**Product**
A tabletop walking robot on two legs, with six servo-driven axes. It is supplied as a kit and programmed from an Arduino Nano.

**Who needs it**
A firm that lends robot class sets to schools. Students build the robot, program it and knock it over. Between loans, staff repair it at a bench.

**What it must do**
- Walk on a flat table in steps of at least 50 mm, lifting the swinging foot at least 15 mm clear.
- Carry its controller and battery, 0.1 kg together.
- Learn poses: a student moves the unpowered joints by hand and the robot reads them back.
- Stop all joints at one press, even if the student's program hangs.
- Survive a jammed leg without burnt wiring, and daily falls onto the table without bent parts.

**Limits**
- Standing, leads aside: 240 mm high, 180 mm wide, 120 mm deep, to fit the storage trays.
- At most 750 g without controller and battery.
- Indoor use, handled by children: no sharp edges.

**Must fit**
- Arduino Nano: 2.54 mm pin pitch, rows 15.24 mm apart.
- The firm's two-cell packs: 7.4 V nominal (6 to 8.4 V), up to 60 x 35 x 17 mm, XT30 plug.
- Students' own sensors, which need spare fixing points.

**Build and repair**
- Ordinary hand tools, standard metric fasteners.
- Any servo or frame part can be replaced singly.
- Few different parts, so that the spares box stays small.

**Volume, cost and maker**
- 1,000 robots a year.
- A middle-priced product; cost matters, but a robot that comes back broken costs more.
- The maker is a small sheet-metal shop that buys in its drives and electronics. Its folding punches cannot reach the bottom of a deep, narrow U, and special tooling must pay for itself within the year.

**Design reasoning**

**1. What the brief asks of each joint**

I allow 0.70 kg for the robot and add the 0.1 kg load: 0.80 kg, or 7.8 N. With six axes there are three joints a leg, and sometimes one leg carries everything. Falls are the other case; I take ten times the weight on the tip of a toe.

**2. Which three axes**

Each leg gets hip pitch, knee pitch and ankle roll. Hip and knee turn against each other, so the shin stays upright and the sole level while the foot moves forward. The ankle moves the weight sideways.

- *Ankle pitch instead of a knee* also keeps the sole level, but puts a second 56 g servo in the swinging foot, and the robot cannot crouch.
- *Soles that reach under the middle of the body* would need no sideways lean. Each would have to extend 35 mm inward from its ankle, so the two would meet or have to interlock.

The price is no yaw: the robot turns by letting a foot slip.

**3. Step length sets the thigh and the sole**

The thigh is 73 mm and swings 25° each way: 2 x 73 x sin 25° = 62 mm a step. The shin is 54 mm and the ankle axis lies 17 mm above the floor, so the hip is at 144 mm and the top at 216 mm.

During a step the body's centre moves from 31 mm behind the supporting ankle to 31 mm ahead of it. The sole reaches 45 mm back and 60 mm forward, which leaves 14 and 29 mm.

**4. Getting the weight over one foot**

The hips cannot roll, so one foot must push the robot over. That ankle turns 60° down, and the outer edge of its sole, 44 mm out from the axis, lifts its side. The other ankle leans 24°.

- Without payload the centre of mass lies about 71 mm above the ankles (link estimates: pelvis 150 g, thigh 130 g, shin 50 g, foot 95 g). At 24° it sits 35 cos 24° − 71 sin 24° = 3 mm inside the ankle axis. The sole reaches 14 mm inside, so 11 mm is left.
- The free ankle rises 70 sin 24° = 28 mm. With its foot nearly level, the sole clears the floor by about 25 mm.
- The robot balances at about 17° of lean and the push takes it to about 20°. That margin is small and must be tested.

The legs stand 70 mm apart. The hip yokes with their screw heads are 60 mm wide, so 10 mm remains between them.

**5. One servo for all six joints**

I choose a serial-bus servo with shafts on both faces: 40 x 20 x 40.5 mm, 1.62 N m at stall, 390°/s, 215° of travel. I take a third of stall, 0.54 N m, as its lasting torque. Plain hobby servos cost less but do not report position, so they cannot be taught by hand.

| Joint | Worst holding case | Torque |
|---|---|---|
| Knee, in the stride | 7.8 N x 31 mm | 0.24 N m |
| Knee, thigh level, one leg | 7.8 N x 73 mm | 0.57 N m, briefly |
| Ankle, pushing | 7.8 N x 47 mm, all weight on the edge | 0.37 N m |

Moving loads come on top; stall leaves about three times the worst of these.

**6. Yokes held on both sides**

A single-sided arm would be simpler. But a stalled ankle bends the joint above it with 1.62 N m, and the output's 12 mm journal would take that as 135 N at each end. A yoke over both discs, 52.4 mm apart, takes it as 31 N a side. The idler disc floats 0.5 mm each way; pushed home, it lets the yoke slide on.

**7. Two brackets make both legs**

- The *long bracket* is the yoke for hips, knees and ankles. Two bolted web to web, a quarter turn apart, form a shin; a 10 mm square of screws matches either way. A single cross-shaped shin would save four screws, but needs its own tool for 2,000 pieces.
- The *short bracket* grips a servo's far end. Two back to back form a thigh.

All frame parts are 2 mm aluminium 5052-H32, which bends to a 2 mm inside radius. At stall the yoke's web is twisted most: 1,620 / (0.312 x 20 x 2²) = 65 MPa, against roughly 92 MPa in shear, from the sheet's guaranteed tensile yield of 160 MPa.

**8. Feet and pelvis**

The foot is a flat plate under a low tray that holds the ankle servo on its side. One plate and one tray serve left and right. A toe loaded with 7.8 N bends the middle row of large holes, 40 mm behind its tip and with 28 mm of metal left, to 312 N mm / 18.7 mm³ = 17 MPa; ten times that load gives 167 MPa, above the guaranteed yield of 160. The 15 mm holes of that row must shrink: at 12 mm the stress would be 3,120 N mm / 22.7 mm³ = 137 MPa.

The pelvis is an open channel, 90 x 29 x 45 mm. Board screws stand 4 mm into its 25 mm inside width. In a fall their bare ends could pierce the pack, so an acetal liner 4.5 mm thick lies on the front wall. Its pockets hold the nuts and sink the screw ends 0.5 mm below its face, and 25 − 4.5 = 20.5 mm is left for the 17 mm pack. The rear wall keeps its M3 squares free for sensors.

Above the toes, the interface board would stand out furthest in front, 25 mm from the wall, and a forward fall could bend its pins. Two hexagonal steel bumpers near the wall's upper corners reach 32 mm, so they meet the table first, and they leave the stop button free. Ten times the weight on one of them bends half the wall to 78 N x 38 mm / 30 mm³ = 99 MPa. Their studs also stand 4 mm inside the wall, bare and 40 − 1.5 − 30 = 8.5 mm beyond the liner's ends, so a pack that slides off the liner could still be pierced.

**9. Power, stop and leads**

- Six stalled servos draw 9 A. The XT30 plug carries 15 A, with a 10 A fuse behind it.
- A stalled leg draws 4.5 A, but its bus plugs carry 3 A. Each leg has a resettable fuse that holds 1.5 A and trips at 3 A.
- Button 1 opens a switch in the servo supply without help from the Nano. Pulling out the interface board does the same. A latch on that board keeps the switch open until someone pulls the power plug and pushes it in again. Hands must be off the legs by then, as the program may send goals at once.
- One three-wire lead feeds each leg, and further leads run on from servo to servo. The ankle lead is 130 mm long; I estimate it needs 122 mm with knee and ankle at their ends. Only 8 mm is left, so longer yoke arms would need a longer lead.

**10. Making it**

- *Long and short brackets:* 10,000 a year in all, pierced, bent and parted in two progressive dies. Payback within the year is not shown: the price of the dies must be set against what they save on 6,000 long and 4,000 short brackets. Both brackets use 20 mm wide arms.
- *Channel:* laser-cut. Its walls are too deep for the shop's punch and are formed over a mandrel.
- *Trays:* laser-cut and folded; holes near the bends are drilled afterwards so that they stay round.
- *Foot plates:* laser-cut, then drilled and countersunk in a jig.
- *All sheet parts:* tumbled to take off sharp edges, then anodised.
- *Bought:* servos with discs, connectors, leads, fasteners, bumpers, milled pack liners.

**11. Assembly and service**

1. Bolt the tray to the foot, heads sunk 0.2 mm into the sole, and screw in the ankle servo.
2. Bolt up shins and thighs; screw in hip and knee servos.
3. Centre each servo before its drive disc goes on.
4. Join foot, shin, thigh and hip yoke.
5. Hang both finished legs under the channel. The inner hip screws must already be in: a straight driver does not fit between the legs.
6. Fit the controller board, with the pack liner under its nuts, and the two bumpers. Push in the interface with its two hip leads, and plug in the rest.

A servo comes out once its leads are unplugged and its disc screws, its centre screw and its four or seven tapping screws are undone. At the ankle the idler disc comes off first, as it overlaps one of the tapping screws. For a hip servo, first unbolt the leg from the channel.

**12. Check against the brief**

| Target | Verdict |
|---|---|
| Step 50 mm | Met by geometry, 62 mm; walking to be tested |
| Foot lift 15 mm | Met by geometry, 25 mm; flex and play to be tested |
| Carry 0.1 kg | Met on holding torque; walking to be tested |
| Teaching by hand | Position feedback and no brakes; the effort of turning the gears by hand to be tested |
| Stop | Met by circuit, to be tested: one press cuts all drives. Without the latch, a program that still sends goals would start them again on release; with it, they stay off until someone replugs the power by hand |
| Jammed leg | Wiring fused, trip time to be tested; a single stalled servo draws 1.5 A, which the leg's fuse holds, so it can overheat. The servo's own overload cut-off must end a stall before the case can burn a hand; its setting has to be found by test |
| Falls | At ten times the weight, toe 167 MPa against a yield of 160, missed until the foot's middle holes shrink; front wall 99 MPa; the interface board lies 7 mm behind the bumpers' tips; the rest to be tested |
| 240 x 180 x 120 mm | Met: 216 x 158 x 105 mm |
| 750 g | 700 g by estimate; 750 − 700 = 50 g is left for the parts still to be added, to be weighed |
| No sharp edges | Sheet tumbled; to be checked by hand |
| Nano, pack, sensors | Met for fit: Nano sockets at 2.54 mm pitch with rows 15.24 mm apart, 20.5 mm for the 17 mm pack, an XT30 plug, and free M3 squares on the rear wall; the pack is not yet held |
| Hand tools, single spares | Met |
| Standard metric fasteners | All metric, but the disc screws, idler screws and bumpers name no standard: standard ones must replace them, or the firm must be asked whether these will do |
| Few different parts | Met for the frame and drives: five sheet parts, one servo; but there are seven kinds of screw, and the liner and the bumper add two more spares |
| Price | Not costed as a whole; unit cost and the payback of the dies to be worked out before release |

**Trade-offs I accept**

- The interface board hangs on five pins; hold it when changing a lead.
- The leads have no clips.

**Trade-offs I do not accept**

- The pack has no strap. The user must tie it in through the wall holes, or it slides out of the open ends. The kit must include a strap that holds it through a fall. Its way through the holes has to be worked out: it must close both ends and the top, for smaller packs too. It must also keep every pack on the liner, clear of the bumpers' bare stud ends.
- Tapping screws wear their plastic holes with each rebuild. A test must show how many rebuilds the holes last, and the firm must say how many it needs; if they fall short, the servo cases need threaded inserts.
- Joint limits are in software only. A wrong command can drive a foot against its shin, with a child's finger between them. Even walking, at 24° up, leaves only about 6 mm between ankle servo and shin. A finger needs 12 mm, so this is missed. A spacer between the shin's two brackets would not cure it: the ankle yoke's own web would still be 25 cos 24° − 10 sin 24° − 10 = 9 mm from the servo. Either the yoke's arms must grow, within the 240 − 216 = 24 mm of height left, or a guard must keep fingers out. That has to be worked out, together with fixed stops just past the walking angles.
- The knee yokes, also 60 mm wide with their screw heads, pass each other with 70 − 60 = 10 mm between them, too little for a finger. The legs must stand further apart, with the lean worked out anew, or be guarded there.

The model below still lacks the cut-off setting, the strap, the finger room at the ankles and between the knees, the ankle stops and the smaller foot holes. I hold its release until all five are in.

design.py (build123d, millimetres) builds the pieces and their assembly, and ends with product, the parts list, where each made piece names the folder of its shop programs. Its other words: bodies: what moves as one, the first standing still; joins: how the copies of a body hold; joints: a tree, each at 0 in the pose drawn; cables: drawn only; order: each copy with the way it comes from, and how far; show: about six seconds of the product at work; yearly: how many are made in a year; spec: the ratings, loads, sizes and flows of such a product; drives: what moves each axis; tools: tool points with their payload; balances: it walks, flies, swims or balances. Part 1 of 2:

FILE: design.py
"""Six-axis biped walker: two legs of bent aluminium brackets and bus servos under a pelvis that carries the boards."""

import math
from collections import defaultdict

from build123d import *


LEFT, RIGHT = 1, -1
ON_BASE = (Align.CENTER, Align.CENTER, Align.MIN)
UNDER_BASE = (Align.CENTER, Align.CENTER, Align.MAX)

# Sheet and holes, the same in all brackets
SHEET = 2
BEND_R = 2  # least inside radius of 5052-H32
M3, M3_PITCH, M3_HOLE = 3, 0.5, 3.2
M2, M2_HOLE, M2_PILOT = 2, 2.2, 1.6
SMALL_EYE, LARGE_EYE = 6, 8
WEB_SQUARE = 10  # four M3, which match after a quarter turn
BOLT_CIRCLE = 14  # standard 25T servo disc

# Bus servo: the shaft is z, the output +z, the far end of the case +x
SERVO_L, SERVO_W, SERVO_H = 40, 20, 40.5
SHAFT_FROM_END = 10
SERVO_MID = SERVO_L / 2 - SHAFT_FROM_END
SERVO_CORNER = 1.5
GEAR_COVER_H, GEAR_COVER_INSET, COVER_NOTCH = 1.5, 0.5, 4.6
SEAMS = (13.5, 30)  # below the output face
SEAM = 0.3
MOUNT_X = 20  # from the shaft to the middle of the mounting holes
MOUNT_SQUARE = 15
PILOT_DEPTH = 5.5
BOSS_D, BOSS_H = 12, 0.65
LID_SINK_D, LID_SINK = 4.2, 1.5  # round the screw in the idler face
PORT_L, PORT_W, PORT_SINK = 10, 5.5, 0.5
PORT_X, PORT_Z = 5, SERVO_H / 2 - SEAMS[1] - PORT_W / 2
JOURNAL_D, JOURNAL_L = 7, 12
SPLINE_TEETH, SPLINE_D, SPLINE_ROOT = 25, 5.9, 5.4  # standard 25T servo spline
IDLER_BORE, STUB_PLAY = 6, 0.2  # the stub is moulded
IDLER_FLOAT = 0.5  # each way; with the idler pushed home it is the clearance of the yoke over both discs
CENTRE_TAP = 7
RUNNING_PLAY, SPLINE_PLAY, END_PLAY = 0.06, 0.04, 0.1
LEAD_IN = 0.3

# Discs, which come with the servo: an M3 x 4 takes the whole 2 mm flange, which strips at about 3 kN; a stalled servo puts 58 N on each
DISC_D, DISC_FLANGE, DISC_H, HUB_D = 20, 2, 4.8, 9
DISC_CHAMFER = 0.5  # leads the yoke in
IDLER_HUB_D = 10.5
WAFER_D, WAFER_H = 7, 1  # head of the screw that keeps the idler on its stub
IDLER_RECESS = WAFER_H + 2 * IDLER_FLOAT  # sinks that head, so that the yoke slides over it
DISC_SEAT = SERVO_H / 2 + BOSS_H + IDLER_FLOAT
DISC_FACE = DISC_SEAT + DISC_H

# Brackets: heights are measured from the outer face of the web
STRIP_W = 20
LONG_H, LONG_REACH = 37, 27
LONG_SPAN = 2 * (DISC_FACE + SHEET)
SHORT_H, SHORT_REACH = 27, 16.5
SEAT_PLAY = 0.3  # lets the case slide in; the tapping screws spring the arms home
SHORT_SPAN = SERVO_H + SEAT_PLAY + 2 * SHEET
SQUARE_ARM_R = 2
TRAY_H = 10.5  # leaves metal over the screw holes
TRAY_REACH, TRAY_CORNER = 15, 1.5
SCALLOP_R = 7
TRAY_SIDE_ROW = 13.75

# Pelvis channel
LEG_X = 35
CHANNEL_L, CHANNEL_W, CHANNEL_H, CHANNEL_CORNER = 90, 29, 45, 5
WALL_EYE_Z = 35
WALL_SPARE_X = 13.5
BOARD_HOLE_X, BOARD_OUTER_X = 20, 25
BOARD_TOP_Z, BOARD_LOW_Z = 40, 12

# Pack liner and bumpers, on the front wall
LINER_L, LINER_W, LINER_CORNER, LINER_Z = 60, 39, 2, 25
LINER_H, LINER_FLOOR, NUT_PLAY = 4.5, 1.5, 0.2  # sinks the board screws' ends 0.5; any thicker, it would catch the heads of the hip screws
BUMPER_L, BUMPER_STUD, BUMPER_TAP = 30, 6, 9

# Foot plate: its origin lies between the two fixing patterns, the toes toward -y
FOOT_W, TOE, HEEL, FOOT_CORNER = 58, 60, 45, 10
FOOT_EYE, FOOT_EYE_X, FOOT_EYE_ROWS = 15, 15, (-45, -20, 30)
FOOT_SPARE_Y = 10
SINK_D, SINK_HOLE = 6.7, 3.4  # sinks the heads 0.2 below the sole
FOOT_X = SERVO_MID + FOOT_EYE_X - WEB_SQUARE  # outward from the ankle axis

# Links
THIGH = 2 * (MOUNT_X + SHORT_REACH)
SHIN = 2 * LONG_REACH
SOLE = TRAY_REACH + SHEET

# Boards
PCB, PITCH, PIN, PIN_HOLE, PIN_TAIL = 1.6, 2.54, 0.64, 1.0, 2.4
CONTACT = 0.6  # a spring contact before its pin spreads it
SHIELD_L, SHIELD_W, SHIELD_CORNER, SHIELD_Z = 60, 40, 1.5, 23
NANO_WAYS, NANO_ROWS = 16, 15.24  # Arduino Nano, with one spare way
NANO_X, NANO_Y = -7.3, 2
LINK_WAYS, LINK_AT = 5, (21.4, 1.1)
SOCKET_H, SOCKET_MOUTH = 8.5, 1.5
SOCKET_DEPTH = 6.5
HEADER_BAR, HEADER_PIN = 2.5, 6  # standard 2.54 header; the bar seats on the socket
LAMPS = [(-2.7, 17), (2.7, 17)]
LAMP_D, LAMP_H, LAMP_RIM_D, LAMP_RIM_H, LAMP_LEAD, LAMP_RISE, LAMP_HOLE = 3, 5.2, 3.8, 1, 0.5, 2.5, 0.9
BUTTONS = [(-16.4, -15), (-1.8, -15)]
BUTTON_W, BUTTON_BODY, BUTTON_D, BUTTON_H, BUTTON_TRAVEL = 6, 3.5, 3.5, 4.3, 0.25
LINKER_L, LINKER_W, LINKER_HOLE, LINKER_HOLE_IN = 30, 18, 1.6, 1.7
HEADER_AT, STACK_AT, POWER_AT = (-11, 2.2), (2, -6.5), (11.8, 1.4)
WIRE_HOLE = 1.1
STACK_WAYS, STACK_H = 3, 6
STACK_PIN, STACK_HOLE = 1, 1.2  # round pins that bear the stall current of all six servos
BUS_L, BUS_W, BUS_CHAMFER = 17, 15, 2.5
BUS_STACK_Y, BUS_SOCKET_X, BUS_SOCKET_Y = -6, 1.9, 2.5
TEST_HOLE, TEST_Y = 0.8, -3.3  # plated holes for probing the servo rail

# Bus connector: Molex 5264 plug in a 5268 socket, three poles
BUS_PITCH, BUS_HOLE = 2.5, 0.85
BUS_SOCKET_W, BUS_SOCKET_H, BUS_SOCKET_BACK, BUS_SOCKET_FRONT = 9.9, 4.9, 1.3, 6.6
NOSE_L, NOSE_W, NOSE_H, KEY_W, KEY_H, PLUG_PLAY = 7.6, 3, 4.5, 1, 0.5, 0.1  # inside the socket
PLUG_L, PLUG_W, PLUG_H = 9.6, 3.9, 4
BUS_PIN_L = 3.5

# Leads and power plug
STRAND_D, TWIST, WIRE_D = 1.2, 16, 1.6  # AWG 24 in the bus leads, thin-walled AWG 20 in the power lead
SHROUD_L, SHROUD_W, SHROUD_H, SHROUD_CORNER = 17, 10.2, 5.2, 0.5
MOUTH_W, MOUTH_H, MOUTH_DEPTH, MOUTH_KEY = 9, 4, 6, 1.2  # standard XT30 face of two-cell packs, keyed by two bevelled corners
BULLET_D, BULLET_L, BULLET_PITCH = 2, 5, 5  # standard XT30 pins
TAIL_L, TAIL_W, TAIL_H = 5, 7, 2.8

# Fasteners
PAN_D, PAN_H = 5.6, 2.4  # ISO 7045 M3
SMALL_PAN_D, SMALL_PAN_H = 5, 1.8
NUT_AF, NUT_H = 5.5, 2.4  # ISO 4032 M3
COLLAR_D, COLLAR_H, COLLAR_RIM = 7.5, 2.35, 0.7  # DIN 967 M3
SUNK_HEAD_D, SUNK_CONE_D = 5.5, 6.3  # ISO 7046 M3
TAPPING_HEAD_D, TAPPING_HEAD_H = 3.5, 1.3  # JIS B 1115, 2 mm
DISC_SCREW_L, BOARD_SCREW_L, CENTRE_SCREW_L, SOLE_SCREW_L, TAPPING_L = 4, 10, 6, 6, 6
WEB_SCREW_L = 8

PELVIS_PITCH = -8
HIP = {LEFT: -25, RIGHT: 49}
KNEE = {side: -PELVIS_PITCH - HIP[side] for side in HIP}
ANKLE = {LEFT: 3, RIGHT: -28}
SERVO_SWING = 215 / 2
ANKLE_UP, ANKLE_DOWN = 38, 100  # outer edge of the foot: the servo nears the shin, the sole nears the yoke


# Hole patterns

def square(side, x=0, y=0):
    return [(x + i * side / 2, y + j * side / 2) for i, j in ((-1, -1), (1, -1), (1, 1), (-1, 1))]


def diamond(circle, x=0, y=0):
    return [(x + i * circle / 2, y + j * circle / 2) for i, j in ((1, 0), (0, 1), (0, -1), (-1, 0))]


def pins(columns, rows, x=0, y=0, pitch=PITCH):
    return [(x + (i - (columns - 1) / 2) * pitch, y + (j - (rows - 1) / 2) * pitch) for i in range(columns) for j in range(rows)]


# Each pattern maps a diameter to its centres; on arms and walls these are (along the wall, height)
WEB_HOLES = {SMALL_EYE: [(0, 0)], M3_HOLE: square(WEB_SQUARE)}
LONG_ARM_HOLES = {LARGE_EYE: [(0, LONG_REACH)], M3_HOLE: diamond(BOLT_CIRCLE, 0, LONG_REACH)}
ROUND_ARM_HOLES = {LARGE_EYE: [(0, SHORT_REACH)], M2_HOLE: diamond(BOLT_CIRCLE, 0, SHORT_REACH)}
SQUARE_ARM_HOLES = {LARGE_EYE: [(0, SHORT_REACH)], M2_HOLE: square(MOUNT_SQUARE, 0, SHORT_REACH)}
CHANNEL_FLOOR_HOLES = {
    LARGE_EYE: pins(3, 1, pitch=LEG_X),
    M3_HOLE: [at for x, _ in pins(3, 1, pitch=LEG_X) for at in square(WEB_SQUARE, x)],
}
CHANNEL_WALL_HOLES = {
    LARGE_EYE: pins(3, 1, 0, WALL_EYE_Z, LEG_X),
    M3_HOLE: [at for x, z in pins(3, 1, 0, WALL_EYE_Z, LEG_X) for at in square(WEB_SQUARE, x, z)]
    + [(side * x, z) for side in (RIGHT, LEFT)
       for x, z in ((WALL_SPARE_X, WALL_EYE_Z), (BOARD_HOLE_X, BOARD_TOP_Z), (BOARD_HOLE_X, BOARD_LOW_Z), (BOARD_OUTER_X, BOARD_LOW_Z))],
}
TRAY_FLOOR_HOLES = {SMALL_EYE: pins(3, 1, pitch=WEB_SQUARE), M3_HOLE: pins(4, 2, pitch=WEB_SQUARE)}
TRAY_SIDE_HOLES = {M3_HOLE: [at for y in (-TRAY_SIDE_ROW, TRAY_SIDE_ROW) for at in pins(3, 1, 0, y, WEB_SQUARE)]}
TRAY_FRONT_SCREWS = [(MOUNT_X - SERVO_MID, TRAY_REACH - BOLT_CIRCLE / 2)]
TRAY_REAR_SCREWS = [(x - SERVO_MID, TRAY_REACH - MOUNT_SQUARE / 2) for x in (-MOUNT_SQUARE / 2, MOUNT_X - MOUNT_SQUARE / 2, MOUNT_X + MOUNT_SQUARE / 2)]
TRAY_FLANGE_HOLES = {M2_HOLE: TRAY_FRONT_SCREWS + TRAY_REAR_SCREWS}
FOOT_HOLES = {
    FOOT_EYE: [(side * FOOT_EYE_X, y) for y in FOOT_EYE_ROWS for side in (RIGHT, LEFT)],
    SMALL_EYE: [(-FOOT_EYE_X, 0), (0, FOOT_SPARE_Y), (FOOT_EYE_X, 0)],
    M3_HOLE: square(WEB_SQUARE, 0, FOOT_SPARE_Y),
}
FOOT_SUNK_HOLES = square(WEB_SQUARE, -FOOT_EYE_X) + square(WEB_SQUARE, FOOT_EYE_X) + pins(1, 2, 0, FOOT_SPARE_Y, 2 * TRAY_SIDE_ROW)
CASE_CORNERS = [(SERVO_MID + i * (SERVO_L - SERVO_W + MOUNT_SQUARE) / 2, j * MOUNT_SQUARE / 2) for i in (-1, 1) for j in (-1, 1)]
OUTPUT_FACE_PILOTS = diamond(BOLT_CIRCLE, MOUNT_X)
IDLER_FACE_PILOTS = square(MOUNT_SQUARE, MOUNT_X) + CASE_CORNERS[:2]

NANO_SOCKETS = pins(1, 2, NANO_X, NANO_Y, NANO_ROWS + PITCH)
SHIELD_SCREWS = [(x, z - SHIELD_Z) for x, z in ((-BOARD_HOLE_X, BOARD_TOP_Z), (BOARD_HOLE_X, BOARD_TOP_Z), (BOARD_OUTER_X, BOARD_LOW_Z))]
LINER_SCREWS = [(x, -y) for x, y in SHIELD_SCREWS]  # seen from the pack
BUMPERS = pins(2, 1, 0, WALL_EYE_Z + WEB_SQUARE / 2 - SHIELD_Z, 2 * LEG_X + WEB_SQUARE)  # the wall's outermost M3 holes
SHIELD_HOLES = {
    M3_HOLE: SHIELD_SCREWS + [(BOARD_HOLE_X, BOARD_LOW_Z - SHIELD_Z)],
    PIN_HOLE: [at for x, y in NANO_SOCKETS for at in pins(NANO_WAYS, 2, x, y)] + pins(2, LINK_WAYS, *LINK_AT),
    LAMP_HOLE: [at for x, y in LAMPS for at in pins(1, 2, x, y)],
}
LINKER_HOLES = {
    LINKER_HOLE: [(i * (LINKER_L / 2 - LINKER_HOLE_IN), j * (LINKER_W / 2 - LINKER_HOLE_IN)) for i in (-1, 1) for j in (-1, 1)],
    PIN_HOLE: pins(1, LINK_WAYS, *HEADER_AT),
    STACK_HOLE: pins(STACK_WAYS, 1, *STACK_AT),
    WIRE_HOLE: pins(1, 2, *POWER_AT),
}
BUS_BOARD_HOLES = {
    STACK_HOLE: pins(STACK_WAYS, 1, 0, BUS_STACK_Y),
    BUS_HOLE: [at for side in (RIGHT, LEFT) for at in pins(1, 3, side * BUS_SOCKET_X, BUS_SOCKET_Y, BUS_PITCH)],
    TEST_HOLE: pins(2, 1, 0, TEST_Y),
}


# Sketches that several pieces share

def holes(pattern):
    with BuildSketch() as sketch:
        for diameter, centres in pattern.items():
            with Locations(*centres):
                Circle(diameter / 2)
    return sketch.sketch


def u_section(span, height):
    """A bent U, its web's outer face on y = 0."""
    with BuildSketch() as sketch:
        Rectangle(span, height, align=(Align.CENTER, Align.MIN))
        fillet(sketch.vertices().group_by(Axis.Y)[0], BEND_R + SHEET)
        with Locations((0, SHEET)):
            RectangleRounded(span - 2 * SHEET, 2 * height, BEND_R, align=(Align.CENTER, Align.MIN), mode=Mode.SUBTRACT)
    return sketch.sketch


def wall_outline(width, height, corner, pattern):
    """An arm or wall seen square on, with its holes; a corner of half the width makes a round end."""
    with BuildSketch() as sketch:
        if corner < width / 2:
            Rectangle(width, height, align=(Align.CENTER, Align.MIN))
            fillet(sketch.vertices().group_by(Axis.Y)[-1], corner)
        else:
            Rectangle(width, height - corner, align=(Align.CENTER, Align.MIN))
            with Locations((0, height - corner)):
                Circle(corner)
        add(holes(pattern), mode=Mode.SUBTRACT)
    return sketch.sketch


def spline_points(play=0):
    step = math.pi / SPLINE_TEETH
    radii = [(SPLINE_D + play) / 2, (SPLINE_ROOT + play) / 2] * SPLINE_TEETH
    return [(r * math.cos(k * step + way * step / 6), r * math.sin(k * step + way * step / 6)) for k, r in enumerate(radii) for way in (-1, 1)]


def cross_recess(across):
    """Cutter for a cross recess whose mouth lies on z = 0."""
    with BuildPart() as recess:
        with BuildSketch():
            Rectangle(across, across / 4)
            Rectangle(across / 4, across)
        extrude(amount=-across / 2)
        Cone(across / 6, across / 2, across / 2, align=UNDER_BASE, mode=Mode.INTERSECT)
    return recess.part


def plug_nose(play, contact):
    with BuildSketch() as sketch:
        Rectangle(NOSE_L + play, NOSE_W + play)
        with Locations(*pins(2, 1, 0, NOSE_W / 2, NOSE_L - KEY_W)):
            Rectangle(KEY_W + play, 2 * KEY_H + play)
        with Locations(*pins(3, 1, pitch=BUS_PITCH)):
            Rectangle(contact, contact, mode=Mode.SUBTRACT)
    return sketch.sketch


def plug_cavity():
    """Cutter for a keyed bus socket whose mouth lies on z = 0; it leaves the three pins standing."""
    with BuildPart() as cavity:
        extrude(plug_nose(PLUG_PLAY, PIN), amount=-NOSE_H)
        with Locations(*pins(3, 1, pitch=BUS_PITCH)):
            Box(PIN, PIN, NOSE_H - BUS_PIN_L, align=UNDER_BASE)
    return cavity.part


# Frame

def make_pelvis_channel():
    with BuildPart() as channel:
        extrude(Plane.YZ * u_section(CHANNEL_W, CHANNEL_H), amount=CHANNEL_L / 2, both=True)
        extrude(Plane.XZ * wall_outline(CHANNEL_L, CHANNEL_H, CHANNEL_CORNER, CHANNEL_WALL_HOLES), amount=CHANNEL_W, both=True, mode=Mode.INTERSECT)
        extrude(holes(CHANNEL_FLOOR_HOLES), amount=SHEET, mode=Mode.SUBTRACT)
    return channel.part


def make_long_bracket():
    with BuildPart() as bracket:
        extrude(Plane.XZ * u_section(LONG_SPAN, LONG_H), amount=STRIP_W / 2, both=True)
        extrude(Plane.YZ * wall_outline(STRIP_W, LONG_H, STRIP_W / 2, LONG_ARM_HOLES), amount=LONG_SPAN, both=True, mode=Mode.INTERSECT)
        extrude(holes(WEB_HOLES), amount=SHEET, mode=Mode.SUBTRACT)
    return bracket.part


def make_short_bracket():
    with BuildPart() as bracket:
        # The round arm lies on the servo's output face, the square one on its idler face
        extrude(Plane.YZ * wall_outline(STRIP_W, SHORT_H, STRIP_W / 2, ROUND_ARM_HOLES), amount=SHORT_SPAN)
        extrude(Plane.YZ * wall_outline(STRIP_W, SHORT_H, SQUARE_ARM_R, SQUARE_ARM_HOLES), amount=-SHORT_SPAN)
        extrude(Plane.XZ * u_section(SHORT_SPAN, SHORT_H), amount=STRIP_W, both=True, mode=Mode.INTERSECT)
        extrude(holes(WEB_HOLES), amount=SHEET, mode=Mode.SUBTRACT)
    return bracket.part


def make_ankle_tray():
    with BuildPart() as tray:
        extrude(Plane.YZ * u_section(SHORT_SPAN, TRAY_H), amount=SERVO_L / 2, both=True)
        extrude(Plane.XZ * wall_outline(SERVO_L, TRAY_H, TRAY_CORNER, TRAY_FLANGE_HOLES), amount=SHORT_SPAN, both=True, mode=Mode.INTERSECT)
        with BuildSketch(Plane.XZ):  # clears the bosses round the shaft
            with Locations((-SERVO_MID, TRAY_REACH)):
                Circle(SCALLOP_R)
        extrude(amount=SHORT_SPAN, both=True, mode=Mode.SUBTRACT)
        extrude(holes(TRAY_FLOOR_HOLES), amount=SHEET, mode=Mode.SUBTRACT)
        extrude(holes(TRAY_SIDE_HOLES), amount=SHEET, mode=Mode.SUBTRACT)
    return tray.part


def make_foot_plate():
    with BuildPart() as foot:
        with BuildSketch():
            with Locations((0, (HEEL - TOE) / 2)):
                RectangleRounded(FOOT_W, TOE + HEEL, FOOT_CORNER)
            add(holes(FOOT_HOLES), mode=Mode.SUBTRACT)
        extrude(amount=SHEET)
        with Locations(*[Plane((x, y, 0), z_dir=(0, 0, -1)) for x, y in FOOT_SUNK_HOLES]):
            CounterSinkHole(SINK_HOLE / 2, SINK_D / 2, counter_sink_angle=90)
    return foot.part


def make_pack_liner():
    """The face that meets the wall is z = 0; the pockets keep the nuts from turning."""
    with BuildPart() as liner:
        with BuildSketch():
            with Locations((0, SHIELD_Z - LINER_Z)):
                RectangleRounded(LINER_L, LINER_W, LINER_CORNER)
            add(holes({M3_HOLE: LINER_SCREWS}), mode=Mode.SUBTRACT)
        extrude(amount=LINER_H)
        with BuildSketch(Plane.XY.offset(LINER_FLOOR)):
            with Locations(*LINER_SCREWS):
                RegularPolygon((NUT_AF + NUT_PLAY) / 2, 6, major_radius=False)
        extrude(amount=LINER_H, mode=Mode.SUBTRACT)
    return liner.part


# Discs: the face that meets the bracket is z = 0, the hub points to +z

def disc(bore, hub):
    with BuildPart() as part:
        Cylinder(DISC_D / 2, DISC_FLANGE, align=ON_BASE)
        chamfer(part.edges().filter_by(GeomType.CIRCLE), DISC_CHAMFER)
        Cylinder(hub / 2, DISC_H, align=ON_BASE)
        Hole(bore / 2)
        chamfer(part.edges().group_by(Axis.Z)[-1], LEAD_IN)
        with PolarLocations(BOLT_CIRCLE / 2, 4):
            Hole(M3 / 2)
    return part.part


def make_drive_disc():
    with BuildPart() as part:
        add(disc(SPLINE_ROOT, HUB_D))
        with BuildSketch():
            Polygon(*spline_points(SPLINE_PLAY), align=None)
        extrude(amount=DISC_H, mode=Mode.SUBTRACT)
    return part.part


def make_idler_disc():
    with BuildPart() as part:
        add(disc(IDLER_BORE, IDLER_HUB_D))
        Cylinder(LARGE_EYE / 2, IDLER_RECESS, align=ON_BASE, mode=Mode.SUBTRACT)
    return part.part


# Servo, a bought unit: motor, 275:1 metal gears, two ball bearings, potentiometer and driver lie inside the case

SERVO_PORTS = {way: Plane((PORT_X, way * (SERVO_W / 2 - PORT_SINK), PORT_Z), (-way, 0, 0), (0, way, 0)).location for way in (1, -1)}
STUB_END = DISC_FACE - IDLER_RECESS + IDLER_FLOAT
SPLINE_END = DISC_FACE - 2 * END_PLAY


def make_servo_case():
    face, shoulder = SERVO_H / 2, SERVO_H / 2 - GEAR_COVER_H
    with BuildPart() as case:
        with BuildSketch(Plane.XY.offset(-face)):
            with Locations((SERVO_MID, 0)):
                RectangleRounded(SERVO_L, SERVO_W, SERVO_CORNER)
        extrude(amount=SERVO_H - GEAR_COVER_H)
        chamfer(case.edges().group_by(Axis.Z)[0], GEAR_COVER_INSET)
        # Raised gear cover, notched round the four screws that close the case
        with BuildSketch(Plane.XY.offset(shoulder)):
            with Locations((SERVO_MID, 0)):
                Rectangle(SERVO_L - 2 * GEAR_COVER_INSET, SERVO_W - 2 * GEAR_COVER_INSET)
            with Locations(*CASE_CORNERS):
                RectangleRounded(COVER_NOTCH + 1, COVER_NOTCH + 1, COVER_NOTCH / 3, mode=Mode.SUBTRACT)
        extrude(amount=GEAR_COVER_H)
        with Locations(*[(x, y, shoulder) for x, y in CASE_CORNERS]):
            add(pan_head(TAPPING_HEAD_D, TAPPING_HEAD_H))
        # Seams between top, middle and bottom shell
        with BuildSketch(*[Plane.XY.offset(face - depth) for depth in SEAMS]):
            with Locations((SERVO_MID, 0)):
                Rectangle(SERVO_L + 1, SERVO_W + 1)
                RectangleRounded(SERVO_L - 2 * SEAM, SERVO_W - 2 * SEAM, SERVO_CORNER - SEAM, mode=Mode.SUBTRACT)
        extrude(amount=SEAM, mode=Mode.SUBTRACT)
        # Bearing boss on each face, and the idler's stub
        Cylinder(BOSS_D / 2, SERVO_H + 2 * BOSS_H)
        Cylinder((IDLER_BORE - STUB_PLAY) / 2, STUB_END, align=UNDER_BASE)
        chamfer(case.edges().group_by(Axis.Z)[0], LEAD_IN)
        with Locations((0, 0, -STUB_END)):
            Cylinder(M3 / 2, CENTRE_TAP, align=ON_BASE, mode=Mode.SUBTRACT)
        with Locations((0, 0, DISC_SEAT)):
            Cylinder((JOURNAL_D + RUNNING_PLAY) / 2, JOURNAL_L + END_PLAY, align=UNDER_BASE, mode=Mode.SUBTRACT)
        # Pilots for the tapping screws
        extrude(Plane.XY.offset(face) * holes({M2_PILOT: OUTPUT_FACE_PILOTS}), amount=-PILOT_DEPTH, mode=Mode.SUBTRACT)
        extrude(Plane.XY.offset(-face) * holes({M2_PILOT: IDLER_FACE_PILOTS}), amount=PILOT_DEPTH, mode=Mode.SUBTRACT)
        # A sunk screw amid the pilots of the idler face
        with Locations(Plane((MOUNT_X, 0, LID_SINK - face), z_dir=(0, 0, -1))):
            Cylinder(LID_SINK_D / 2, LID_SINK, align=ON_BASE, mode=Mode.SUBTRACT)
            add(pan_head(TAPPING_HEAD_D, TAPPING_HEAD_H))
        # A bus socket in each broad face
        with Locations(*SERVO_PORTS.values()):
            Box(PORT_L, PORT_W, PORT_SINK, align=ON_BASE, mode=Mode.SUBTRACT)
            add(plug_cavity(), mode=Mode.SUBTRACT)
    return case.part


def make_servo_output():
    with BuildPart() as output:
        with BuildSketch(Plane.XY.offset(DISC_SEAT)):
            Polygon(*spline_points(), align=None)
        extrude(amount=SPLINE_END - DISC_SEAT)
        with Locations((0, 0, DISC_SEAT)):
            Cylinder(JOURNAL_D / 2, JOURNAL_L, align=UNDER_BASE)
        with Locations((0, 0, SPLINE_END)):
            Hole(M3 / 2, CENTRE_TAP)
    return output.part


# Boards, bare

def make_shield_board():
    with BuildPart() as board:
        with BuildSketch():
            RectangleRounded(SHIELD_L, SHIELD_W, SHIELD_CORNER)
            add(holes(SHIELD_HOLES), mode=Mode.SUBTRACT)
        extrude(amount=PCB)
    return board.part


def make_linker_board():
    with BuildPart() as board:
        with BuildSketch():
            Rectangle(LINKER_L, LINKER_W)
            add(holes(LINKER_HOLES), mode=Mode.SUBTRACT)
        extrude(amount=PCB)
    return board.part


def make_bus_board():
    with BuildPart() as board:
        with BuildSketch() as outline:
            Rectangle(BUS_L, BUS_W)
            chamfer(outline.vertices().group_by(Axis.Y)[-1], BUS_CHAMFER)
            add(holes(BUS_BOARD_HOLES), mode=Mode.SUBTRACT)
        extrude(amount=PCB)
    return board.part


# Bought electrical parts: the board's top is z = 0

def pin_socket(columns, rows):
    with BuildPart() as socket:
        Box(columns * PITCH, rows * PITCH, SOCKET_H, align=ON_BASE)
        with Locations(*pins(columns, rows)):
            Box(PIN, PIN, PIN_TAIL, align=UNDER_BASE)
        with Locations(*[(x, y, SOCKET_H) for x, y in pins(columns, rows)]):
            Box(CONTACT, CONTACT, SOCKET_DEPTH, align=UNDER_BASE, mode=Mode.SUBTRACT)
        with BuildSketch(Plane.XY.offset(SOCKET_H)):
            with Locations(*pins(columns, rows)):
                Rectangle(SOCKET_MOUTH, SOCKET_MOUTH)
        extrude(amount=-2 * LEAD_IN, taper=30, mode=Mode.SUBTRACT)
    return socket.part


def make_nano_socket():
    return pin_socket(NANO_WAYS, 2)


def make_linker_socket():
    return pin_socket(2, LINK_WAYS)


def square_pins(ways):
    with BuildSketch() as row:
        with Locations(*pins(ways, 1)):
            Rectangle(PIN, PIN)
    return row.sketch


def round_pins(ways):
    return holes({STACK_PIN: pins(ways, 1)})


def header_bar(ways, section, height):
    with BuildPart() as bar:
        with BuildSketch():
            with Locations(*pins(ways, 1)):
                RegularPolygon(PITCH / 2, 8, major_radius=False, rotation=22.5)
                Rectangle(PITCH, PITCH / 2)
        extrude(amount=height)
        extrude(section(ways), amount=height, mode=Mode.SUBTRACT)
    return bar.part


def header_pins(ways, section, height):
    with BuildPart() as row:
        extrude(Plane.XY.offset(-PIN_TAIL) * section(ways), amount=PIN_TAIL + height)
    return row.part


def make_linker_header():
    return header_bar(LINK_WAYS, square_pins, HEADER_BAR)


def make_linker_pins():
    return header_pins(LINK_WAYS, square_pins, HEADER_BAR + HEADER_PIN)


def make_stack_header():
    return header_bar(STACK_WAYS, round_pins, STACK_H)


def make_stack_pins():
    return header_pins(STACK_WAYS, round_pins, STACK_H + PIN_TAIL)


BUS_SOCKET_MOUTH = Plane((BUS_SOCKET_FRONT, 0, BUS_SOCKET_H / 2), (0, 1, 0), (1, 0, 0)).location


def make_bus_socket():
    with BuildPart() as socket:
        with Locations((-BUS_SOCKET_BACK, 0)):
            Box(BUS_SOCKET_BACK + BUS_SOCKET_FRONT, BUS_SOCKET_W, BUS_SOCKET_H, align=(Align.MIN, Align.CENTER, Align.MIN))
        with Locations(*pins(1, 3, pitch=BUS_PITCH)):
            Cylinder(PIN / 2, PIN_TAIL, align=UNDER_BASE)
        with Locations(BUS_SOCKET_MOUTH):
            add(plug_cavity(), mode=Mode.SUBTRACT)
    return socket.part


def make_bus_plug():
    """The shoulder that meets the socket's mouth is z = 0; the wires leave at +z."""
    with BuildPart() as plug:
        Box(PLUG_L, PLUG_W, PLUG_H, align=ON_BASE)
        extrude(plug_nose(0, CONTACT), amount=-(NOSE_H - END_PLAY))
        with Locations(*[(x, y, PLUG_H) for x, y in pins(3, 1, pitch=BUS_PITCH)]):
            Box(1.8, 2.2, 1, align=UNDER_BASE, mode=Mode.SUBTRACT)
    return plug.part


def make_power_plug():
    """The wires enter at the origin; the shroud opens toward +x."""
    along = (Align.MIN, Align.CENTER, Align.CENTER)
    with BuildPart() as plug:
        with Locations((TAIL_L, 0)):
            Box(SHROUD_L, SHROUD_W, SHROUD_H, align=along)
        fillet(plug.edges().filter_by(Axis.X), SHROUD_CORNER)
        Box(TAIL_L, TAIL_W, TAIL_H, align=along)
        extrude(Plane.YZ * holes({WIRE_D: pins(2, 1)}), amount=TAIL_L / 2, mode=Mode.SUBTRACT)
        floor = Plane.YZ.offset(TAIL_L + SHROUD_L - MOUTH_DEPTH)
        with BuildSketch(floor) as mouth:
            Rectangle(MOUTH_W, MOUTH_H)
            chamfer(mouth.vertices().group_by(Axis.X)[-1], MOUTH_KEY)  # at the minus pole
        extrude(amount=MOUTH_DEPTH, mode=Mode.SUBTRACT)
        extrude(floor * holes({BULLET_D: pins(2, 1, pitch=BULLET_PITCH)}), amount=BULLET_L)
        chamfer(plug.edges().filter_by(GeomType.CIRCLE).group_by(Axis.X)[-2], LEAD_IN)
    return plug.part


def make_lamp():
    with BuildPart() as lamp:
        with Locations((0, 0, LAMP_RISE)):
            Cylinder(LAMP_D / 2, LAMP_H, align=ON_BASE)
            fillet(lamp.edges().group_by(Axis.Z)[-1], 0.47 * LAMP_D)
            Cylinder(LAMP_RIM_D / 2, LAMP_RIM_H, align=ON_BASE)
        with Locations(*pins(2, 1)):
            Box(LAMP_LEAD, LAMP_LEAD, PIN_TAIL, align=UNDER_BASE)
            Box(LAMP_LEAD, 2 * LAMP_LEAD, LAMP_RISE, align=ON_BASE)  # the wider part of each lead stands on the board
    return lamp.part


def make_button_body():
    with BuildPart() as body:
        Box(BUTTON_W, BUTTON_W, BUTTON_BODY, align=ON_BASE)
        with Locations(*[(x, y, BUTTON_BODY) for x, y in square(4.5)]):
            Cylinder(0.45, 0.2, align=ON_BASE)  # pegs that rivet the cover on
        with GridLocations(7.5, 4.5, 2, 2):
            Box(1.5, 0.7, 0.3, align=ON_BASE)  # terminals
        with Locations((0, 0, BUTTON_BODY)):
            Hole(BUTTON_D / 2 + END_PLAY, 1 + BUTTON_TRAVEL)
    return body.part


def make_button():
    with BuildPart() as button:
        with Locations((0, 0, BUTTON_BODY - 1)):
            Cylinder(BUTTON_D / 2, BUTTON_H - BUTTON_BODY + 1, align=ON_BASE)
        chamfer(button.edges().group_by(Axis.Z)[-1], 0.15)
    return button.part


# Fasteners: the face that bears on the work is z = 0

def pan_head(diameter, height):
    with BuildPart() as head:
        Cylinder(diameter / 2, height, align=ON_BASE)
        fillet(head.edges().group_by(Axis.Z)[-1], 0.6 * height)
        with Locations((0, 0, height)):
            add(cross_recess(0.52 * diameter), mode=Mode.SUBTRACT)
    return head.part


def make_pan_screw(length, diameter=PAN_D, height=PAN_H):
    with BuildPart() as screw:
        Cylinder(M3 / 2, length, align=UNDER_BASE)
        chamfer(screw.edges().group_by(Axis.Z)[0], LEAD_IN)
        add(pan_head(diameter, height))
    return screw.part


def make_centre_screw():
    with BuildPart() as screw:
        Cylinder(M3 / 2, CENTRE_SCREW_L, align=UNDER_BASE)
        chamfer(screw.edges().group_by(Axis.Z)[0], LEAD_IN)
        Cylinder(COLLAR_D / 2, COLLAR_RIM, align=ON_BASE)
        add(pan_head(PAN_D, COLLAR_H))
    return screw.part


def make_idler_screw():
    with BuildPart() as screw:
        Cylinder(M3 / 2, CENTRE_SCREW_L, align=UNDER_BASE)
        chamfer(screw.edges().group_by(Axis.Z)[0], LEAD_IN)
        Cylinder(WAFER_D / 2, WAFER_H, align=ON_BASE)
        fillet(screw.edges().group_by(Axis.Z)[-1], WAFER_H / 2)
        with Locations((0, 0, WAFER_H)):
            add(cross_recess(0.52 * SMALL_PAN_D), mode=Mode.SUBTRACT)
    return screw.part


def make_sole_screw():
    """Countersunk: the top of the head is z = 0."""
    rim, cone = (SUNK_CONE_D - SUNK_HEAD_D) / 2, (SUNK_HEAD_D - M3) / 2
    with BuildPart() as screw:
        Cylinder(M3 / 2, SOLE_SCREW_L, align=UNDER_BASE)
        chamfer(screw.edges().group_by(Axis.Z)[0], LEAD_IN)
        Cylinder(SUNK_HEAD_D / 2, rim, align=UNDER_BASE)
        with Locations((0, 0, -rim)):
            Cone(M3 / 2, SUNK_HEAD_D / 2, cone, align=UNDER_BASE)
        add(cross_recess(0.52 * SUNK_HEAD_D), mode=Mode.SUBTRACT)
    return screw.part


def make_tapping_screw():
    with BuildPart() as screw:
        Cylinder(M2 / 2, TAPPING_L, align=UNDER_BASE)
        chamfer(screw.edges().group_by(Axis.Z)[0], 0.4 * M2)
        add(pan_head(TAPPING_HEAD_D, TAPPING_HEAD_H))
    return screw.part


def make_bumper():
    """A hexagonal spacer whose stud points to -z."""
    with BuildPart() as bumper:
        Cylinder(NUT_AF / math.sqrt(3), BUMPER_L, align=ON_BASE)
        chamfer(bumper.edges().filter_by(GeomType.CIRCLE), LEAD_IN)
        with BuildSketch():
            RegularPolygon(NUT_AF / 2, 6, major_radius=False)
        extrude(amount=BUMPER_L, mode=Mode.INTERSECT)
        with Locations((0, 0, BUMPER_L)):
            Cylinder(M3 / 2, BUMPER_TAP, align=UNDER_BASE, mode=Mode.SUBTRACT)
        Cylinder(M3 / 2, BUMPER_STUD, align=UNDER_BASE)
        chamfer(bumper.edges().group_by(Axis.Z)[0], LEAD_IN)
    return bumper.part


def make_nut():
    with BuildPart() as nut:
        Cylinder(NUT_AF / math.sqrt(3), NUT_H, align=ON_BASE)
        chamfer(nut.edges().filter_by(GeomType.CIRCLE), LEAD_IN)
        with BuildSketch():
            RegularPolygon(NUT_AF / 2, 6, major_radius=False)
            Circle(M3 / 2, mode=Mode.SUBTRACT)
        extrude(amount=NUT_H, mode=Mode.INTERSECT)
    return nut.part



FLIP = Rot(180, 0, 0)


def frame(origin, x, z):
    return Plane(origin, x, z).location


def point(place, *at):
    return tuple((place * Pos(*at)).position)


def heading(place, *way):
    return tuple(Vector(point(place, *way)) - place.position)


def links(pelvis, side):
    """Frames of hip yoke, thigh, shin and foot, each on the axis above it; upright when the robot stands straight."""
    hip = pelvis * Pos(side * LEG_X, 0, 0)
    thigh = hip * Rot(HIP[side], 0, 0)
    shin = thigh * Pos(0, 0, -THIGH) * Rot(KNEE[side], 0, 0)
    foot = shin * Pos(0, 0, -SHIN) * Rot(0, ANKLE[side], 0)
    return hip, thigh, shin, foot


def outer_edge(pelvis, side):
    return Vector(point(links(pelvis, side)[3], side * (FOOT_X + FOOT_W / 2), 0, -SOLE))


STANCE = outer_edge(Rot(PELVIS_PITCH, 0, 0), LEFT) - outer_edge(Rot(PELVIS_PITCH, 0, 0), RIGHT)
LEAN = Rot(0, math.degrees(math.atan2(STANCE.Z, STANCE.X)), 0) * Rot(PELVIS_PITCH, 0, 0)
PELVIS = Pos(0, 0, -outer_edge(LEAN, LEFT).Z) * LEAN
CHANNEL = PELVIS * Pos(0, 0, LONG_REACH)
SHIELD = CHANNEL * frame((0, -CHANNEL_W / 2 - NUT_H, SHIELD_Z), (1, 0, 0), (0, -1, 0))
LINKER = SHIELD * Pos(LINK_AT[0] - PITCH / 2, LINK_AT[1], PCB + SOCKET_H + HEADER_BAR) * FLIP * Pos(-HEADER_AT[0], -HEADER_AT[1], -PCB)
BUS_BOARD = LINKER * Pos(STACK_AT[0], STACK_AT[1] - BUS_STACK_Y, -STACK_H - PCB)
BUS_SOCKETS = {side: BUS_BOARD * Pos(side * BUS_SOCKET_X, BUS_SOCKET_Y, PCB) * Rot(0, 0, 90 - side * 90) for side in (LEFT, RIGHT)}
POWER_PLUG = PELVIS * Pos(68, -38, 22) * Rot(0, 0, -15) * Rot(0, 18, 0) * Rot(70, 0, 0)


# Copies, and the steps that put them together

PLACES, BODIES, JOINS, JOINTS, DRIVES, PORTS = defaultdict(list), {"pelvis": []}, [], [], [], {}
NAME = {LEFT: "left", RIGHT: "right"}


def copies(piece, body, places):
    names = [f"{piece}-{len(PLACES[piece]) + k + 1}" for k in range(len(places))]
    PLACES[piece] += places
    BODIES.setdefault(body, []).extend(names)
    return names


def put(piece, body, places, way=(0, 0, 1), travel=15):
    """A step for copies that come to their places from one way, given in the piece's own frame."""
    return {"put": copies(piece, body, places), "from": heading(places[0], *way), "travel": travel}


def on(face, centres, z=0):
    return [face * Pos(x, y, z) for x, y in centres]


def bolt_webs(body, seam):
    """Four screws through two webs that meet on z = 0 of the seam, heads above."""
    return [
        put("Web screw", body, on(seam, square(WEB_SQUARE), SHEET), travel=45),
        put("Nut", body, on(seam * FLIP, square(WEB_SQUARE), SHEET), travel=40),
    ]


def astride(axis, reach):
    """Place of a U-bracket whose arms lie across the z of that frame, with its web toward +x."""
    return axis * frame((reach, 0, 0), (0, 0, 1), (-1, 0, 0))


def fit_servo(joint, servo, yoke, case_body, yoke_body, way, output_screws, idler_screws):
    """Steps that set a servo in its bracket, screw it fast and fit its discs; the idler is captive from here on."""
    unit = copies("Servo case", case_body, [servo]) + copies("Servo output", yoke_body, [yoke])
    DRIVES.append({"joint": joint, "by": unit, "rated": 0.54, "peak": 1.62, "speed": 390, "brake": False})  # rated: an estimate, a third of stall
    PORTS[joint] = (unit[0], case_body, servo)
    return [
        {"put": unit, "from": way, "travel": 40},
        put("Tapping screw", case_body, on(servo, output_screws, SHORT_SPAN / 2)),
        put("Tapping screw", case_body, on(servo * FLIP, [(x, -y) for x, y in idler_screws], SHORT_SPAN / 2)),
        put("Drive disc", yoke_body, [yoke * Pos(0, 0, DISC_FACE) * FLIP], (0, 0, -1)),
        put("Idler disc", yoke_body, [yoke * Pos(0, 0, -DISC_FACE)], (0, 0, -1)),
        put("Idler screw", case_body, [yoke * FLIP * Pos(0, 0, STUB_END)]),
    ]


def screw_yoke(yoke, yoke_body):
    """Steps that fasten a yoke to both discs. The centre screw's collar is the pilot in the arm's eye; the idler is turned by its rim to meet its holes."""
    return [
        put("Centre screw", yoke_body, [yoke * Pos(0, 0, DISC_FACE)]),
        put("Disc screw", yoke_body, on(yoke, diamond(BOLT_CIRCLE), LONG_SPAN / 2)),
        put("Disc screw", yoke_body, on(yoke * FLIP, diamond(BOLT_CIRCLE), LONG_SPAN / 2)),
    ]


def build_leg(side):
    name = NAME[side]
    hip, thigh, shin, foot = links(PELVIS, side)
    ankle = shin * Pos(0, 0, -SHIN)
    thigh_body, shin_body, foot_body = (f"{name} {link}" for link in ("thigh", "shin", "foot"))
    up, down, outward, forward = (0, 0, 1), (0, 0, -1), (side, 0, 0), (0, -1, 0)
    hip_servo, hip_yoke = thigh * frame((0, 0, 0), down, outward), hip * frame((0, 0, 0), up, outward)
    knee_servo, knee_yoke = thigh * frame((0, 0, -THIGH), up, outward), shin * frame((0, 0, 0), down, outward)
    ankle_servo, ankle_yoke = foot * frame((0, 0, 0), outward, forward), ankle * frame((0, 0, 0), up, forward)

    roll = sorted((-side * ANKLE_UP, side * ANKLE_DOWN))
    for joint, parent, child, place, axis, limits, angle in (
        ("hip", "pelvis", thigh_body, hip, (1, 0, 0), (-SERVO_SWING, SERVO_SWING), HIP[side]),
        ("knee", thigh_body, shin_body, shin, (1, 0, 0), (-SERVO_SWING, SERVO_SWING), KNEE[side]),
        ("ankle", shin_body, foot_body, ankle, (0, 1, 0), roll, ANKLE[side]),
    ):
        JOINTS.append({"name": f"{name} {joint}", "type": "hinge", "on": parent, "moves": child, "at": point(place, 0, 0, 0),
                       "axis": heading(place, *axis), "range": [end - angle for end in limits]})

    tray = foot * frame((side * SERVO_MID, 0, -TRAY_REACH), outward, up)
    sole_bolts = [(3 * x, y) for x, y in square(WEB_SQUARE)]  # the outermost of the tray's two rows
    in_tray = lambda screws: [(x + SERVO_MID, side * (z - TRAY_REACH)) for x, z in screws]
    foot_steps = [
        put("Foot plate", foot_body, [foot * Pos(side * FOOT_X, 0, -SOLE)]),
        put("Ankle tray", foot_body, [tray]),
        put("Sole screw", foot_body, on(tray * FLIP, sole_bolts, SHEET - (SINK_D - SUNK_CONE_D) / 2)),
        put("Nut", foot_body, on(tray, sole_bolts, SHEET)),
        *fit_servo(f"{name} ankle", ankle_servo, ankle_yoke, foot_body, shin_body, heading(foot, *up), in_tray(TRAY_FRONT_SCREWS), in_tray(TRAY_REAR_SCREWS)),
    ]
    shin_steps = [
        put("Long bracket", shin_body, [astride(ankle_yoke, LONG_REACH)]),
        put("Long bracket", shin_body, [astride(knee_yoke, LONG_REACH)]),
        *bolt_webs(shin_body, shin * Pos(0, 0, -LONG_REACH)),
    ]
    thigh_screws = OUTPUT_FACE_PILOTS[:3], IDLER_FACE_PILOTS[:4]
    thigh_steps = [
        put("Short bracket", thigh_body, [astride(knee_servo, THIGH / 2)]),
        put("Short bracket", thigh_body, [astride(hip_servo, THIGH / 2)]),
        *bolt_webs(thigh_body, thigh * Pos(0, 0, -THIGH / 2)),
        *fit_servo(f"{name} knee", knee_servo, knee_yoke, thigh_body, shin_body, heading(thigh, *down), *thigh_screws),
        *fit_servo(f"{name} hip", hip_servo, hip_yoke, thigh_body, "pelvis", heading(thigh, *up), *thigh_screws),
    ]
    return [
        {"group": shin_body, "steps": shin_steps},
        {"group": thigh_body, "steps": thigh_steps},
        {"group": f"{name} leg", "steps": [
            *foot_steps,
            {"put": [f"@{shin_body}"], "from": heading(shin, *up), "travel": 50},
            *screw_yoke(ankle_yoke, shin_body),
            {"put": [f"@{thigh_body}"], "from": heading(shin, *up), "travel": 50},
            *screw_yoke(knee_yoke, shin_body),
            put("Long bracket", "pelvis", [astride(hip_yoke, LONG_REACH)], down, 50),
            *screw_yoke(hip_yoke, "pelvis"),
        ]},
    ]


def solder(step, board):
    JOINS.extend([name, board, "solder"] for name in step["put"])
    return step


def solder_header(bar, row, place, board):
    unit = copies(bar, "pelvis", [place]) + copies(row, "pelvis", [place])
    JOINS.append([unit[1], board, "solder"])
    return {"put": unit, "from": heading(place, 0, 0, 1), "travel": 15}


def build_shield():
    steps = [put("Shield board", "pelvis", [SHIELD])]
    for k, place in enumerate(on(SHIELD, BUTTONS, PCB), 1):
        unit = copies("Button body", "pelvis", [place]) + copies("Button", f"button {k}", [place])
        JOINTS.append({"name": f"button {k}", "type": "slide", "on": "pelvis", "moves": f"button {k}", "at": point(place, 0, 0, BUTTON_H),
                       "axis": heading(place, 0, 0, -1), "range": [0, BUTTON_TRAVEL]})
        JOINS.append([unit[0], "Shield board-1", "solder"])
        steps.append({"put": unit, "from": heading(place, 0, 0, 1), "travel": 15})
    return steps + [
        solder(put("Lamp", "pelvis", [place * Rot(0, 0, 90) for place in on(SHIELD, LAMPS, PCB)]), "Shield board-1"),
        solder(put("Nano socket", "pelvis", on(SHIELD, NANO_SOCKETS, PCB)), "Shield board-1"),
        solder(put("Linker socket", "pelvis", on(SHIELD, [LINK_AT], PCB)), "Shield board-1"),
        put("Board screw", "pelvis", on(SHIELD, SHIELD_SCREWS, PCB), travel=25),
        put("Nut", "pelvis", on(SHIELD, SHIELD_SCREWS, -NUT_H), (0, 0, -1)),  # spacers
    ]


def plug_in(socket, body, mouth):
    step = put("Bus plug", body, [mouth], travel=6)
    JOINS.append([step["put"][0], socket, "press"])  # spring contacts and a friction ramp hold it
    return step


def build_linker():
    """The hip leads are plugged in while the interface is in the hand, so that its five pins don't bear that push."""
    JOINS.append(["Stack pins-1", "Linker board-1", "solder"])
    JOINS.append(["Linker pins-1", "Linker socket-1", "press"])  # spring contacts hold it
    return [
        put("Bus board", "pelvis", [BUS_BOARD]),
        solder(put("Bus socket", "pelvis", list(BUS_SOCKETS.values())), "Bus board-1"),
        solder_header("Stack header", "Stack pins", BUS_BOARD * Pos(0, BUS_STACK_Y, PCB), "Bus board-1"),
        put("Linker board", "pelvis", [LINKER]),
        solder_header("Linker header", "Linker pins", LINKER * Pos(*HEADER_AT, PCB) * Rot(0, 0, 90), "Linker board-1"),
        *(plug_in(*interface_port(side)) for side in NAME),
    ]


def hang_leg(side):
    """The yoke's web is bolted under the channel; the nuts slide in over the hip servo."""
    seam = CHANNEL * Pos(side * LEG_X, 0, 0)
    steps = [{"put": [f"@{NAME[side]} leg"], "from": heading(seam, 0, 0, -1), "travel": 30},
             put("Web screw", "pelvis", on(seam, square(WEB_SQUARE), SHEET), travel=50)]
    for row in (-1, 1):
        nuts = copies("Nut", "pelvis", on(seam * FLIP, pins(2, 1, 0, -row * WEB_SQUARE / 2, WEB_SQUARE), SHEET))
        steps.append({"put": nuts, "path": [heading(seam, 0, 0, 2 * SHEET - WEB_SCREW_L - LEAD_IN), heading(seam, 0, row * 40, 0)]})
    return steps


def interface_port(side):
    return f"Bus socket-{list(BUS_SOCKETS).index(side) + 1}", "pelvis", BUS_SOCKETS[side] * BUS_SOCKET_MOUTH


def servo_port(joint, toward):
    """Socket, body and mouth of that servo's port which faces most nearly the given way."""
    case, body, servo = PORTS[joint]
    return case, body, max((servo * port for port in SERVO_PORTS.values()), key=lambda mouth: Vector(heading(mouth, 0, 0, 1)).dot(Vector(toward)))


FRONT, REAR, TOP = (0, -1, 0), (0, 1, 0), (0, 0, 1)
OFF_FRONT_WALL = [heading(CHANNEL, 0, 8, 0), heading(CHANNEL, 0, 0, CHANNEL_H)]

# Each servo is centred before its drive disc goes on. Nuts, disc screws and the centre screw take a drop of thread locker
ORDER = [
    *build_leg(LEFT),
    *build_leg(RIGHT),
    {"group": "shield", "steps": build_shield()},
    {"group": "linker", "steps": build_linker()},
    put("Pelvis channel", "pelvis", [CHANNEL]),
    *hang_leg(LEFT),
    *hang_leg(RIGHT),
    {"put": ["@shield"], "from": heading(SHIELD, 0, 0, 1), "travel": 20},
    {"put": copies("Pack liner", "pelvis", on(SHIELD * FLIP, [(0, 0)], NUT_H + SHEET)), "path": OFF_FRONT_WALL},
    {"put": copies("Nut", "pelvis", on(SHIELD * FLIP, LINER_SCREWS, NUT_H + SHEET + LINER_FLOOR)), "path": OFF_FRONT_WALL},
    put("Bumper", "pelvis", on(SHIELD, BUMPERS, -NUT_H)),
    {"put": copies("Nut", "pelvis", on(SHIELD * FLIP, [(x, -y) for x, y in BUMPERS], NUT_H + SHEET)), "path": OFF_FRONT_WALL},
    put("Web screw", "pelvis", on(SHIELD, BUMPERS, BUMPER_L - NUT_H)),  # their heads round the bumpers' tips
    {"put": ["@linker"], "from": heading(SHIELD, 0, 0, 1), "travel": 20},
]

# The two ends of each bus lead, from the interface down each leg
LEADS = {}
for side, name in NAME.items():
    LEADS[f"{name} hip"] = interface_port(side), servo_port(f"{name} hip", REAR)
    LEADS[f"{name} knee"] = servo_port(f"{name} hip", FRONT), servo_port(f"{name} knee", FRONT)
    LEADS[f"{name} ankle"] = servo_port(f"{name} knee", REAR), servo_port(f"{name} ankle", TOP)
ORDER += [plug_in(socket, body, mouth) for ends in LEADS.values() for socket, body, mouth in ends if body != "pelvis"]
ORDER.append(put("Power plug", "pelvis", [POWER_PLUG], (1, 0, 0)))  # it hangs on the lead soldered to the interface and comes with it


# Cables: the way of each lead between its plugs, as points in the frames of the links that it passes.
# The hip leads (150) run back under their yokes and slide there; pulled taut at the end of the hip's range they need 128, twist included.
# The knee leads (100) run down the front of the thigh and cross no joint.

FRAMES = {"pelvis": PELVIS} | {f"{NAME[side]} {link}": place for side in NAME for link, place in zip(("thigh", "shin", "foot"), links(PELVIS, side)[1:])}
LEAD_WAYS = {
    "left hip": {"pelvis": [(53, -34, 46), (54, -29, 33), (52, -23, 23), (46, -15, 17), (38, -6, 16), (28, 3, 16), (18, 15, 16), (13, 26, 7)],
                 "left thigh": [(-17, 26, -3)]},
    "right hip": {"pelvis": [(12, -36, 48), (4, -35, 41), (-3, -31, 33), (-9, -27, 25), (-17, -21, 18), (-29, -14, 15), (-42, -8, 16), (-49, 2, 17), (-48, 14, 18), (-42, 23, 20)],
                  "right thigh": [(5, 28, -6), (11, 22, -6)]},
    "left knee": {"left thigh": [(-12, -19, -11), (-9, -16, -23), (-6, -14, -36), (-3, -14, -49), (-1, -15, -60), (-6, -19, -68)]},
    "right knee": {"right thigh": [(13, -20, -12), (13, -20, -25), (13, -18, -37), (13, -19, -49), (13, -20, -61)]},
    "left ankle": {"left thigh": [(-11, 24, -67)], "left shin": [(-2, 39, -19), (3, 45, -32), (0, 42, -44), (-9, 35, -45), (-17, 25, -39), (-15, 15, -34)],
                   "left foot": [(-1, 13, 20)]},
    "right ankle": {"right thigh": [(13, 23, -73)], "right shin": [(16, 29, 9), (19, 41, 0), (20, 44, -15), (20, 33, -27), (14, 18, -33)], "right foot": [(1, 13, 20)]},
}
POWER_WAY = [(51, -30, 54), (57, -33, 57), (64, -36, 58), (70, -36, 55), (72, -30, 48), (68, -26, 41), (61, -28, 38), (58, -37, 37), (62, -44, 37),
             (71, -45, 36), (77, -41, 35), (78, -33, 32), (73, -27, 29), (65, -26, 28), (61, -31, 27), (63, -36, 24)]


def directions(points, leaves, arrives):
    return [way.normalized() for way in (Vector(leaves), *(b - a for a, b in zip(points, points[2:])), Vector(arrives))]


def cable(diameter, finish, stations):
    return {"d": diameter, "finish": finish, "through": [[body, tuple(at), tuple(way)] for body, at, way in stations]}


def lead_middle(name):
    """Body, point and direction along a lead: one for each quarter twist on a link, none where it hangs free over a joint."""
    (_, first, start), (_, last, end) = LEADS[name]
    between = [(body, point(FRAMES[body], *at)) for body, way in LEAD_WAYS[name].items() for at in way]
    bodies, points = zip(*[(body, Vector(at)) for body, at in [(first, point(start, 0, 0, PLUG_H)), *between, (last, point(end, 0, 0, PLUG_H))]])
    ways = directions(points, heading(start, 0, 0, 1), heading(end, 0, 0, -1))
    for k in range(1, len(points) - 1):
        span = Edge.make_spline(list(points[k:k + 2]), ways[k:k + 2])
        steps = round(4 * span.length / TWIST) if bodies[k] == bodies[k + 1] and k < len(points) - 2 else 1
        yield from ((bodies[k], span @ (step / steps), span % (step / steps)) for step in range(steps))


def bus_lead(name):
    """Ground, supply and data, twisted together by whole turns, so that each joins the same pole of both plugs."""
    (_, first, start), (_, last, end) = LEADS[name]
    bodies, points, ways = zip(*lead_middle(name))
    across = [Vector(heading(start, 1, 0, 0))]
    for way in ways:
        across.append(way.cross(across[-1]).cross(way).normalized())
    last_row = ways[-1].cross(Vector(heading(end, 1, 0, 0))).cross(ways[-1])
    to_align, steps = across[-1].get_signed_angle(last_row, ways[-1]), len(ways) - 1
    turn = (to_align + 360 * round((90 * steps - to_align) / 360)) / steps
    wires = []
    for pole, (x, y) in enumerate(pins(3, 1, pitch=BUS_PITCH)):
        stations = [(first, point(start, x, y, PLUG_H), heading(start, 0, 0, 1))]
        for k, (body, at, way, row) in enumerate(zip(bodies, points, ways, across[1:])):
            beside = row.rotate(Axis((0, 0, 0), way), 210 - 120 * pole + k * turn) * STRAND_D / math.sqrt(3)
            twisting = 0 < k < steps and bodies[k - 1] == body == bodies[k + 1]
            stations.append((body, at + beside, (way + way.cross(beside) * twisting * math.radians(4 * turn) / TWIST).normalized()))
        wires.append(cable(STRAND_D, "black plastic", [*stations, (last, point(end, x, y, PLUG_H), heading(end, 0, 0, -1))]))
    return wires

def power_wire(finish, above):
    pad = point(LINKER, POWER_AT[0], POWER_AT[1] - above * PITCH / 2, PCB + WIRE_D / 2)
    beside = Vector(heading(POWER_PLUG, 0, above * WIRE_D / 2, 0))
    points = [Vector(pad), *(Vector(point(PELVIS, *at)) + beside for at in POWER_WAY), Vector(point(POWER_PLUG, 0, above * PITCH / 2, 0))]
    ways = directions(points, heading(LINKER, 1, 0, 0), heading(POWER_PLUG, 1, 0, 0))
    return cable(WIRE_D, finish, [("pelvis", at, way) for at, way in zip(points, ways)])


# The walk: one ankle leans by SWAY while the other turns down to PUSH, and its sole's outer edge tips the robot over (it tips at about 50).
# The weight then lies 11 mm inside the edge of one sole. The free ankle comes back to LIFT, its leg swings 24 mm clear of the floor,
# and it turns down to PUSH again to set the robot down. A step is 62 mm; the knees keep the shins upright.

TOGETHER, STEP, SWAY, PUSH, LIFT, KICK, KICK_KNEE = -PELVIS_PITCH, 25, 24, 60, 28, -62, 10
ROLL_S, LIFT_S, SWING_S = 0.8, 0.2, 0.6


def stance(seconds, hips, ankles, knees=None):
    knees = {side: -PELVIS_PITCH - hips[side] for side in NAME} | (knees or {})
    angles = (("hip", hips, HIP), ("knee", knees, KNEE), ("ankle", ankles, ANKLE))
    return {"move": {f"{NAME[side]} {joint}": new[side] - drawn[side] for joint, new, drawn in angles for side in NAME}, "seconds": seconds}


def stride(ahead):
    return {ahead: TOGETHER - STEP, -ahead: TOGETHER + STEP}


def over(foot, free_ankle):
    """Ankle angles with the weight over that foot."""
    return {foot: -foot * SWAY, -foot: -foot * free_ankle}


def stand_on(foot, lands_ahead, *swing):
    """The robot tips onto the foot that is ahead; the other lifts, makes the moves given and is set down in the next stride."""
    return [
        stance(ROLL_S, stride(foot), over(foot, PUSH)),
        stance(LIFT_S, stride(foot), over(foot, LIFT)),
        *swing,
        stance(SWING_S, stride(lands_ahead), over(foot, LIFT)),
        stance(LIFT_S, stride(lands_ahead), over(foot, PUSH)),
    ]


SHOW = [
    *stand_on(LEFT, RIGHT),
    *stand_on(RIGHT, LEFT),
    *stand_on(LEFT, LEFT, stance(SWING_S, {LEFT: TOGETHER, RIGHT: KICK}, over(LEFT, LIFT), knees={RIGHT: KICK_KNEE})),
    stance(ROLL_S, HIP, ANKLE),
]
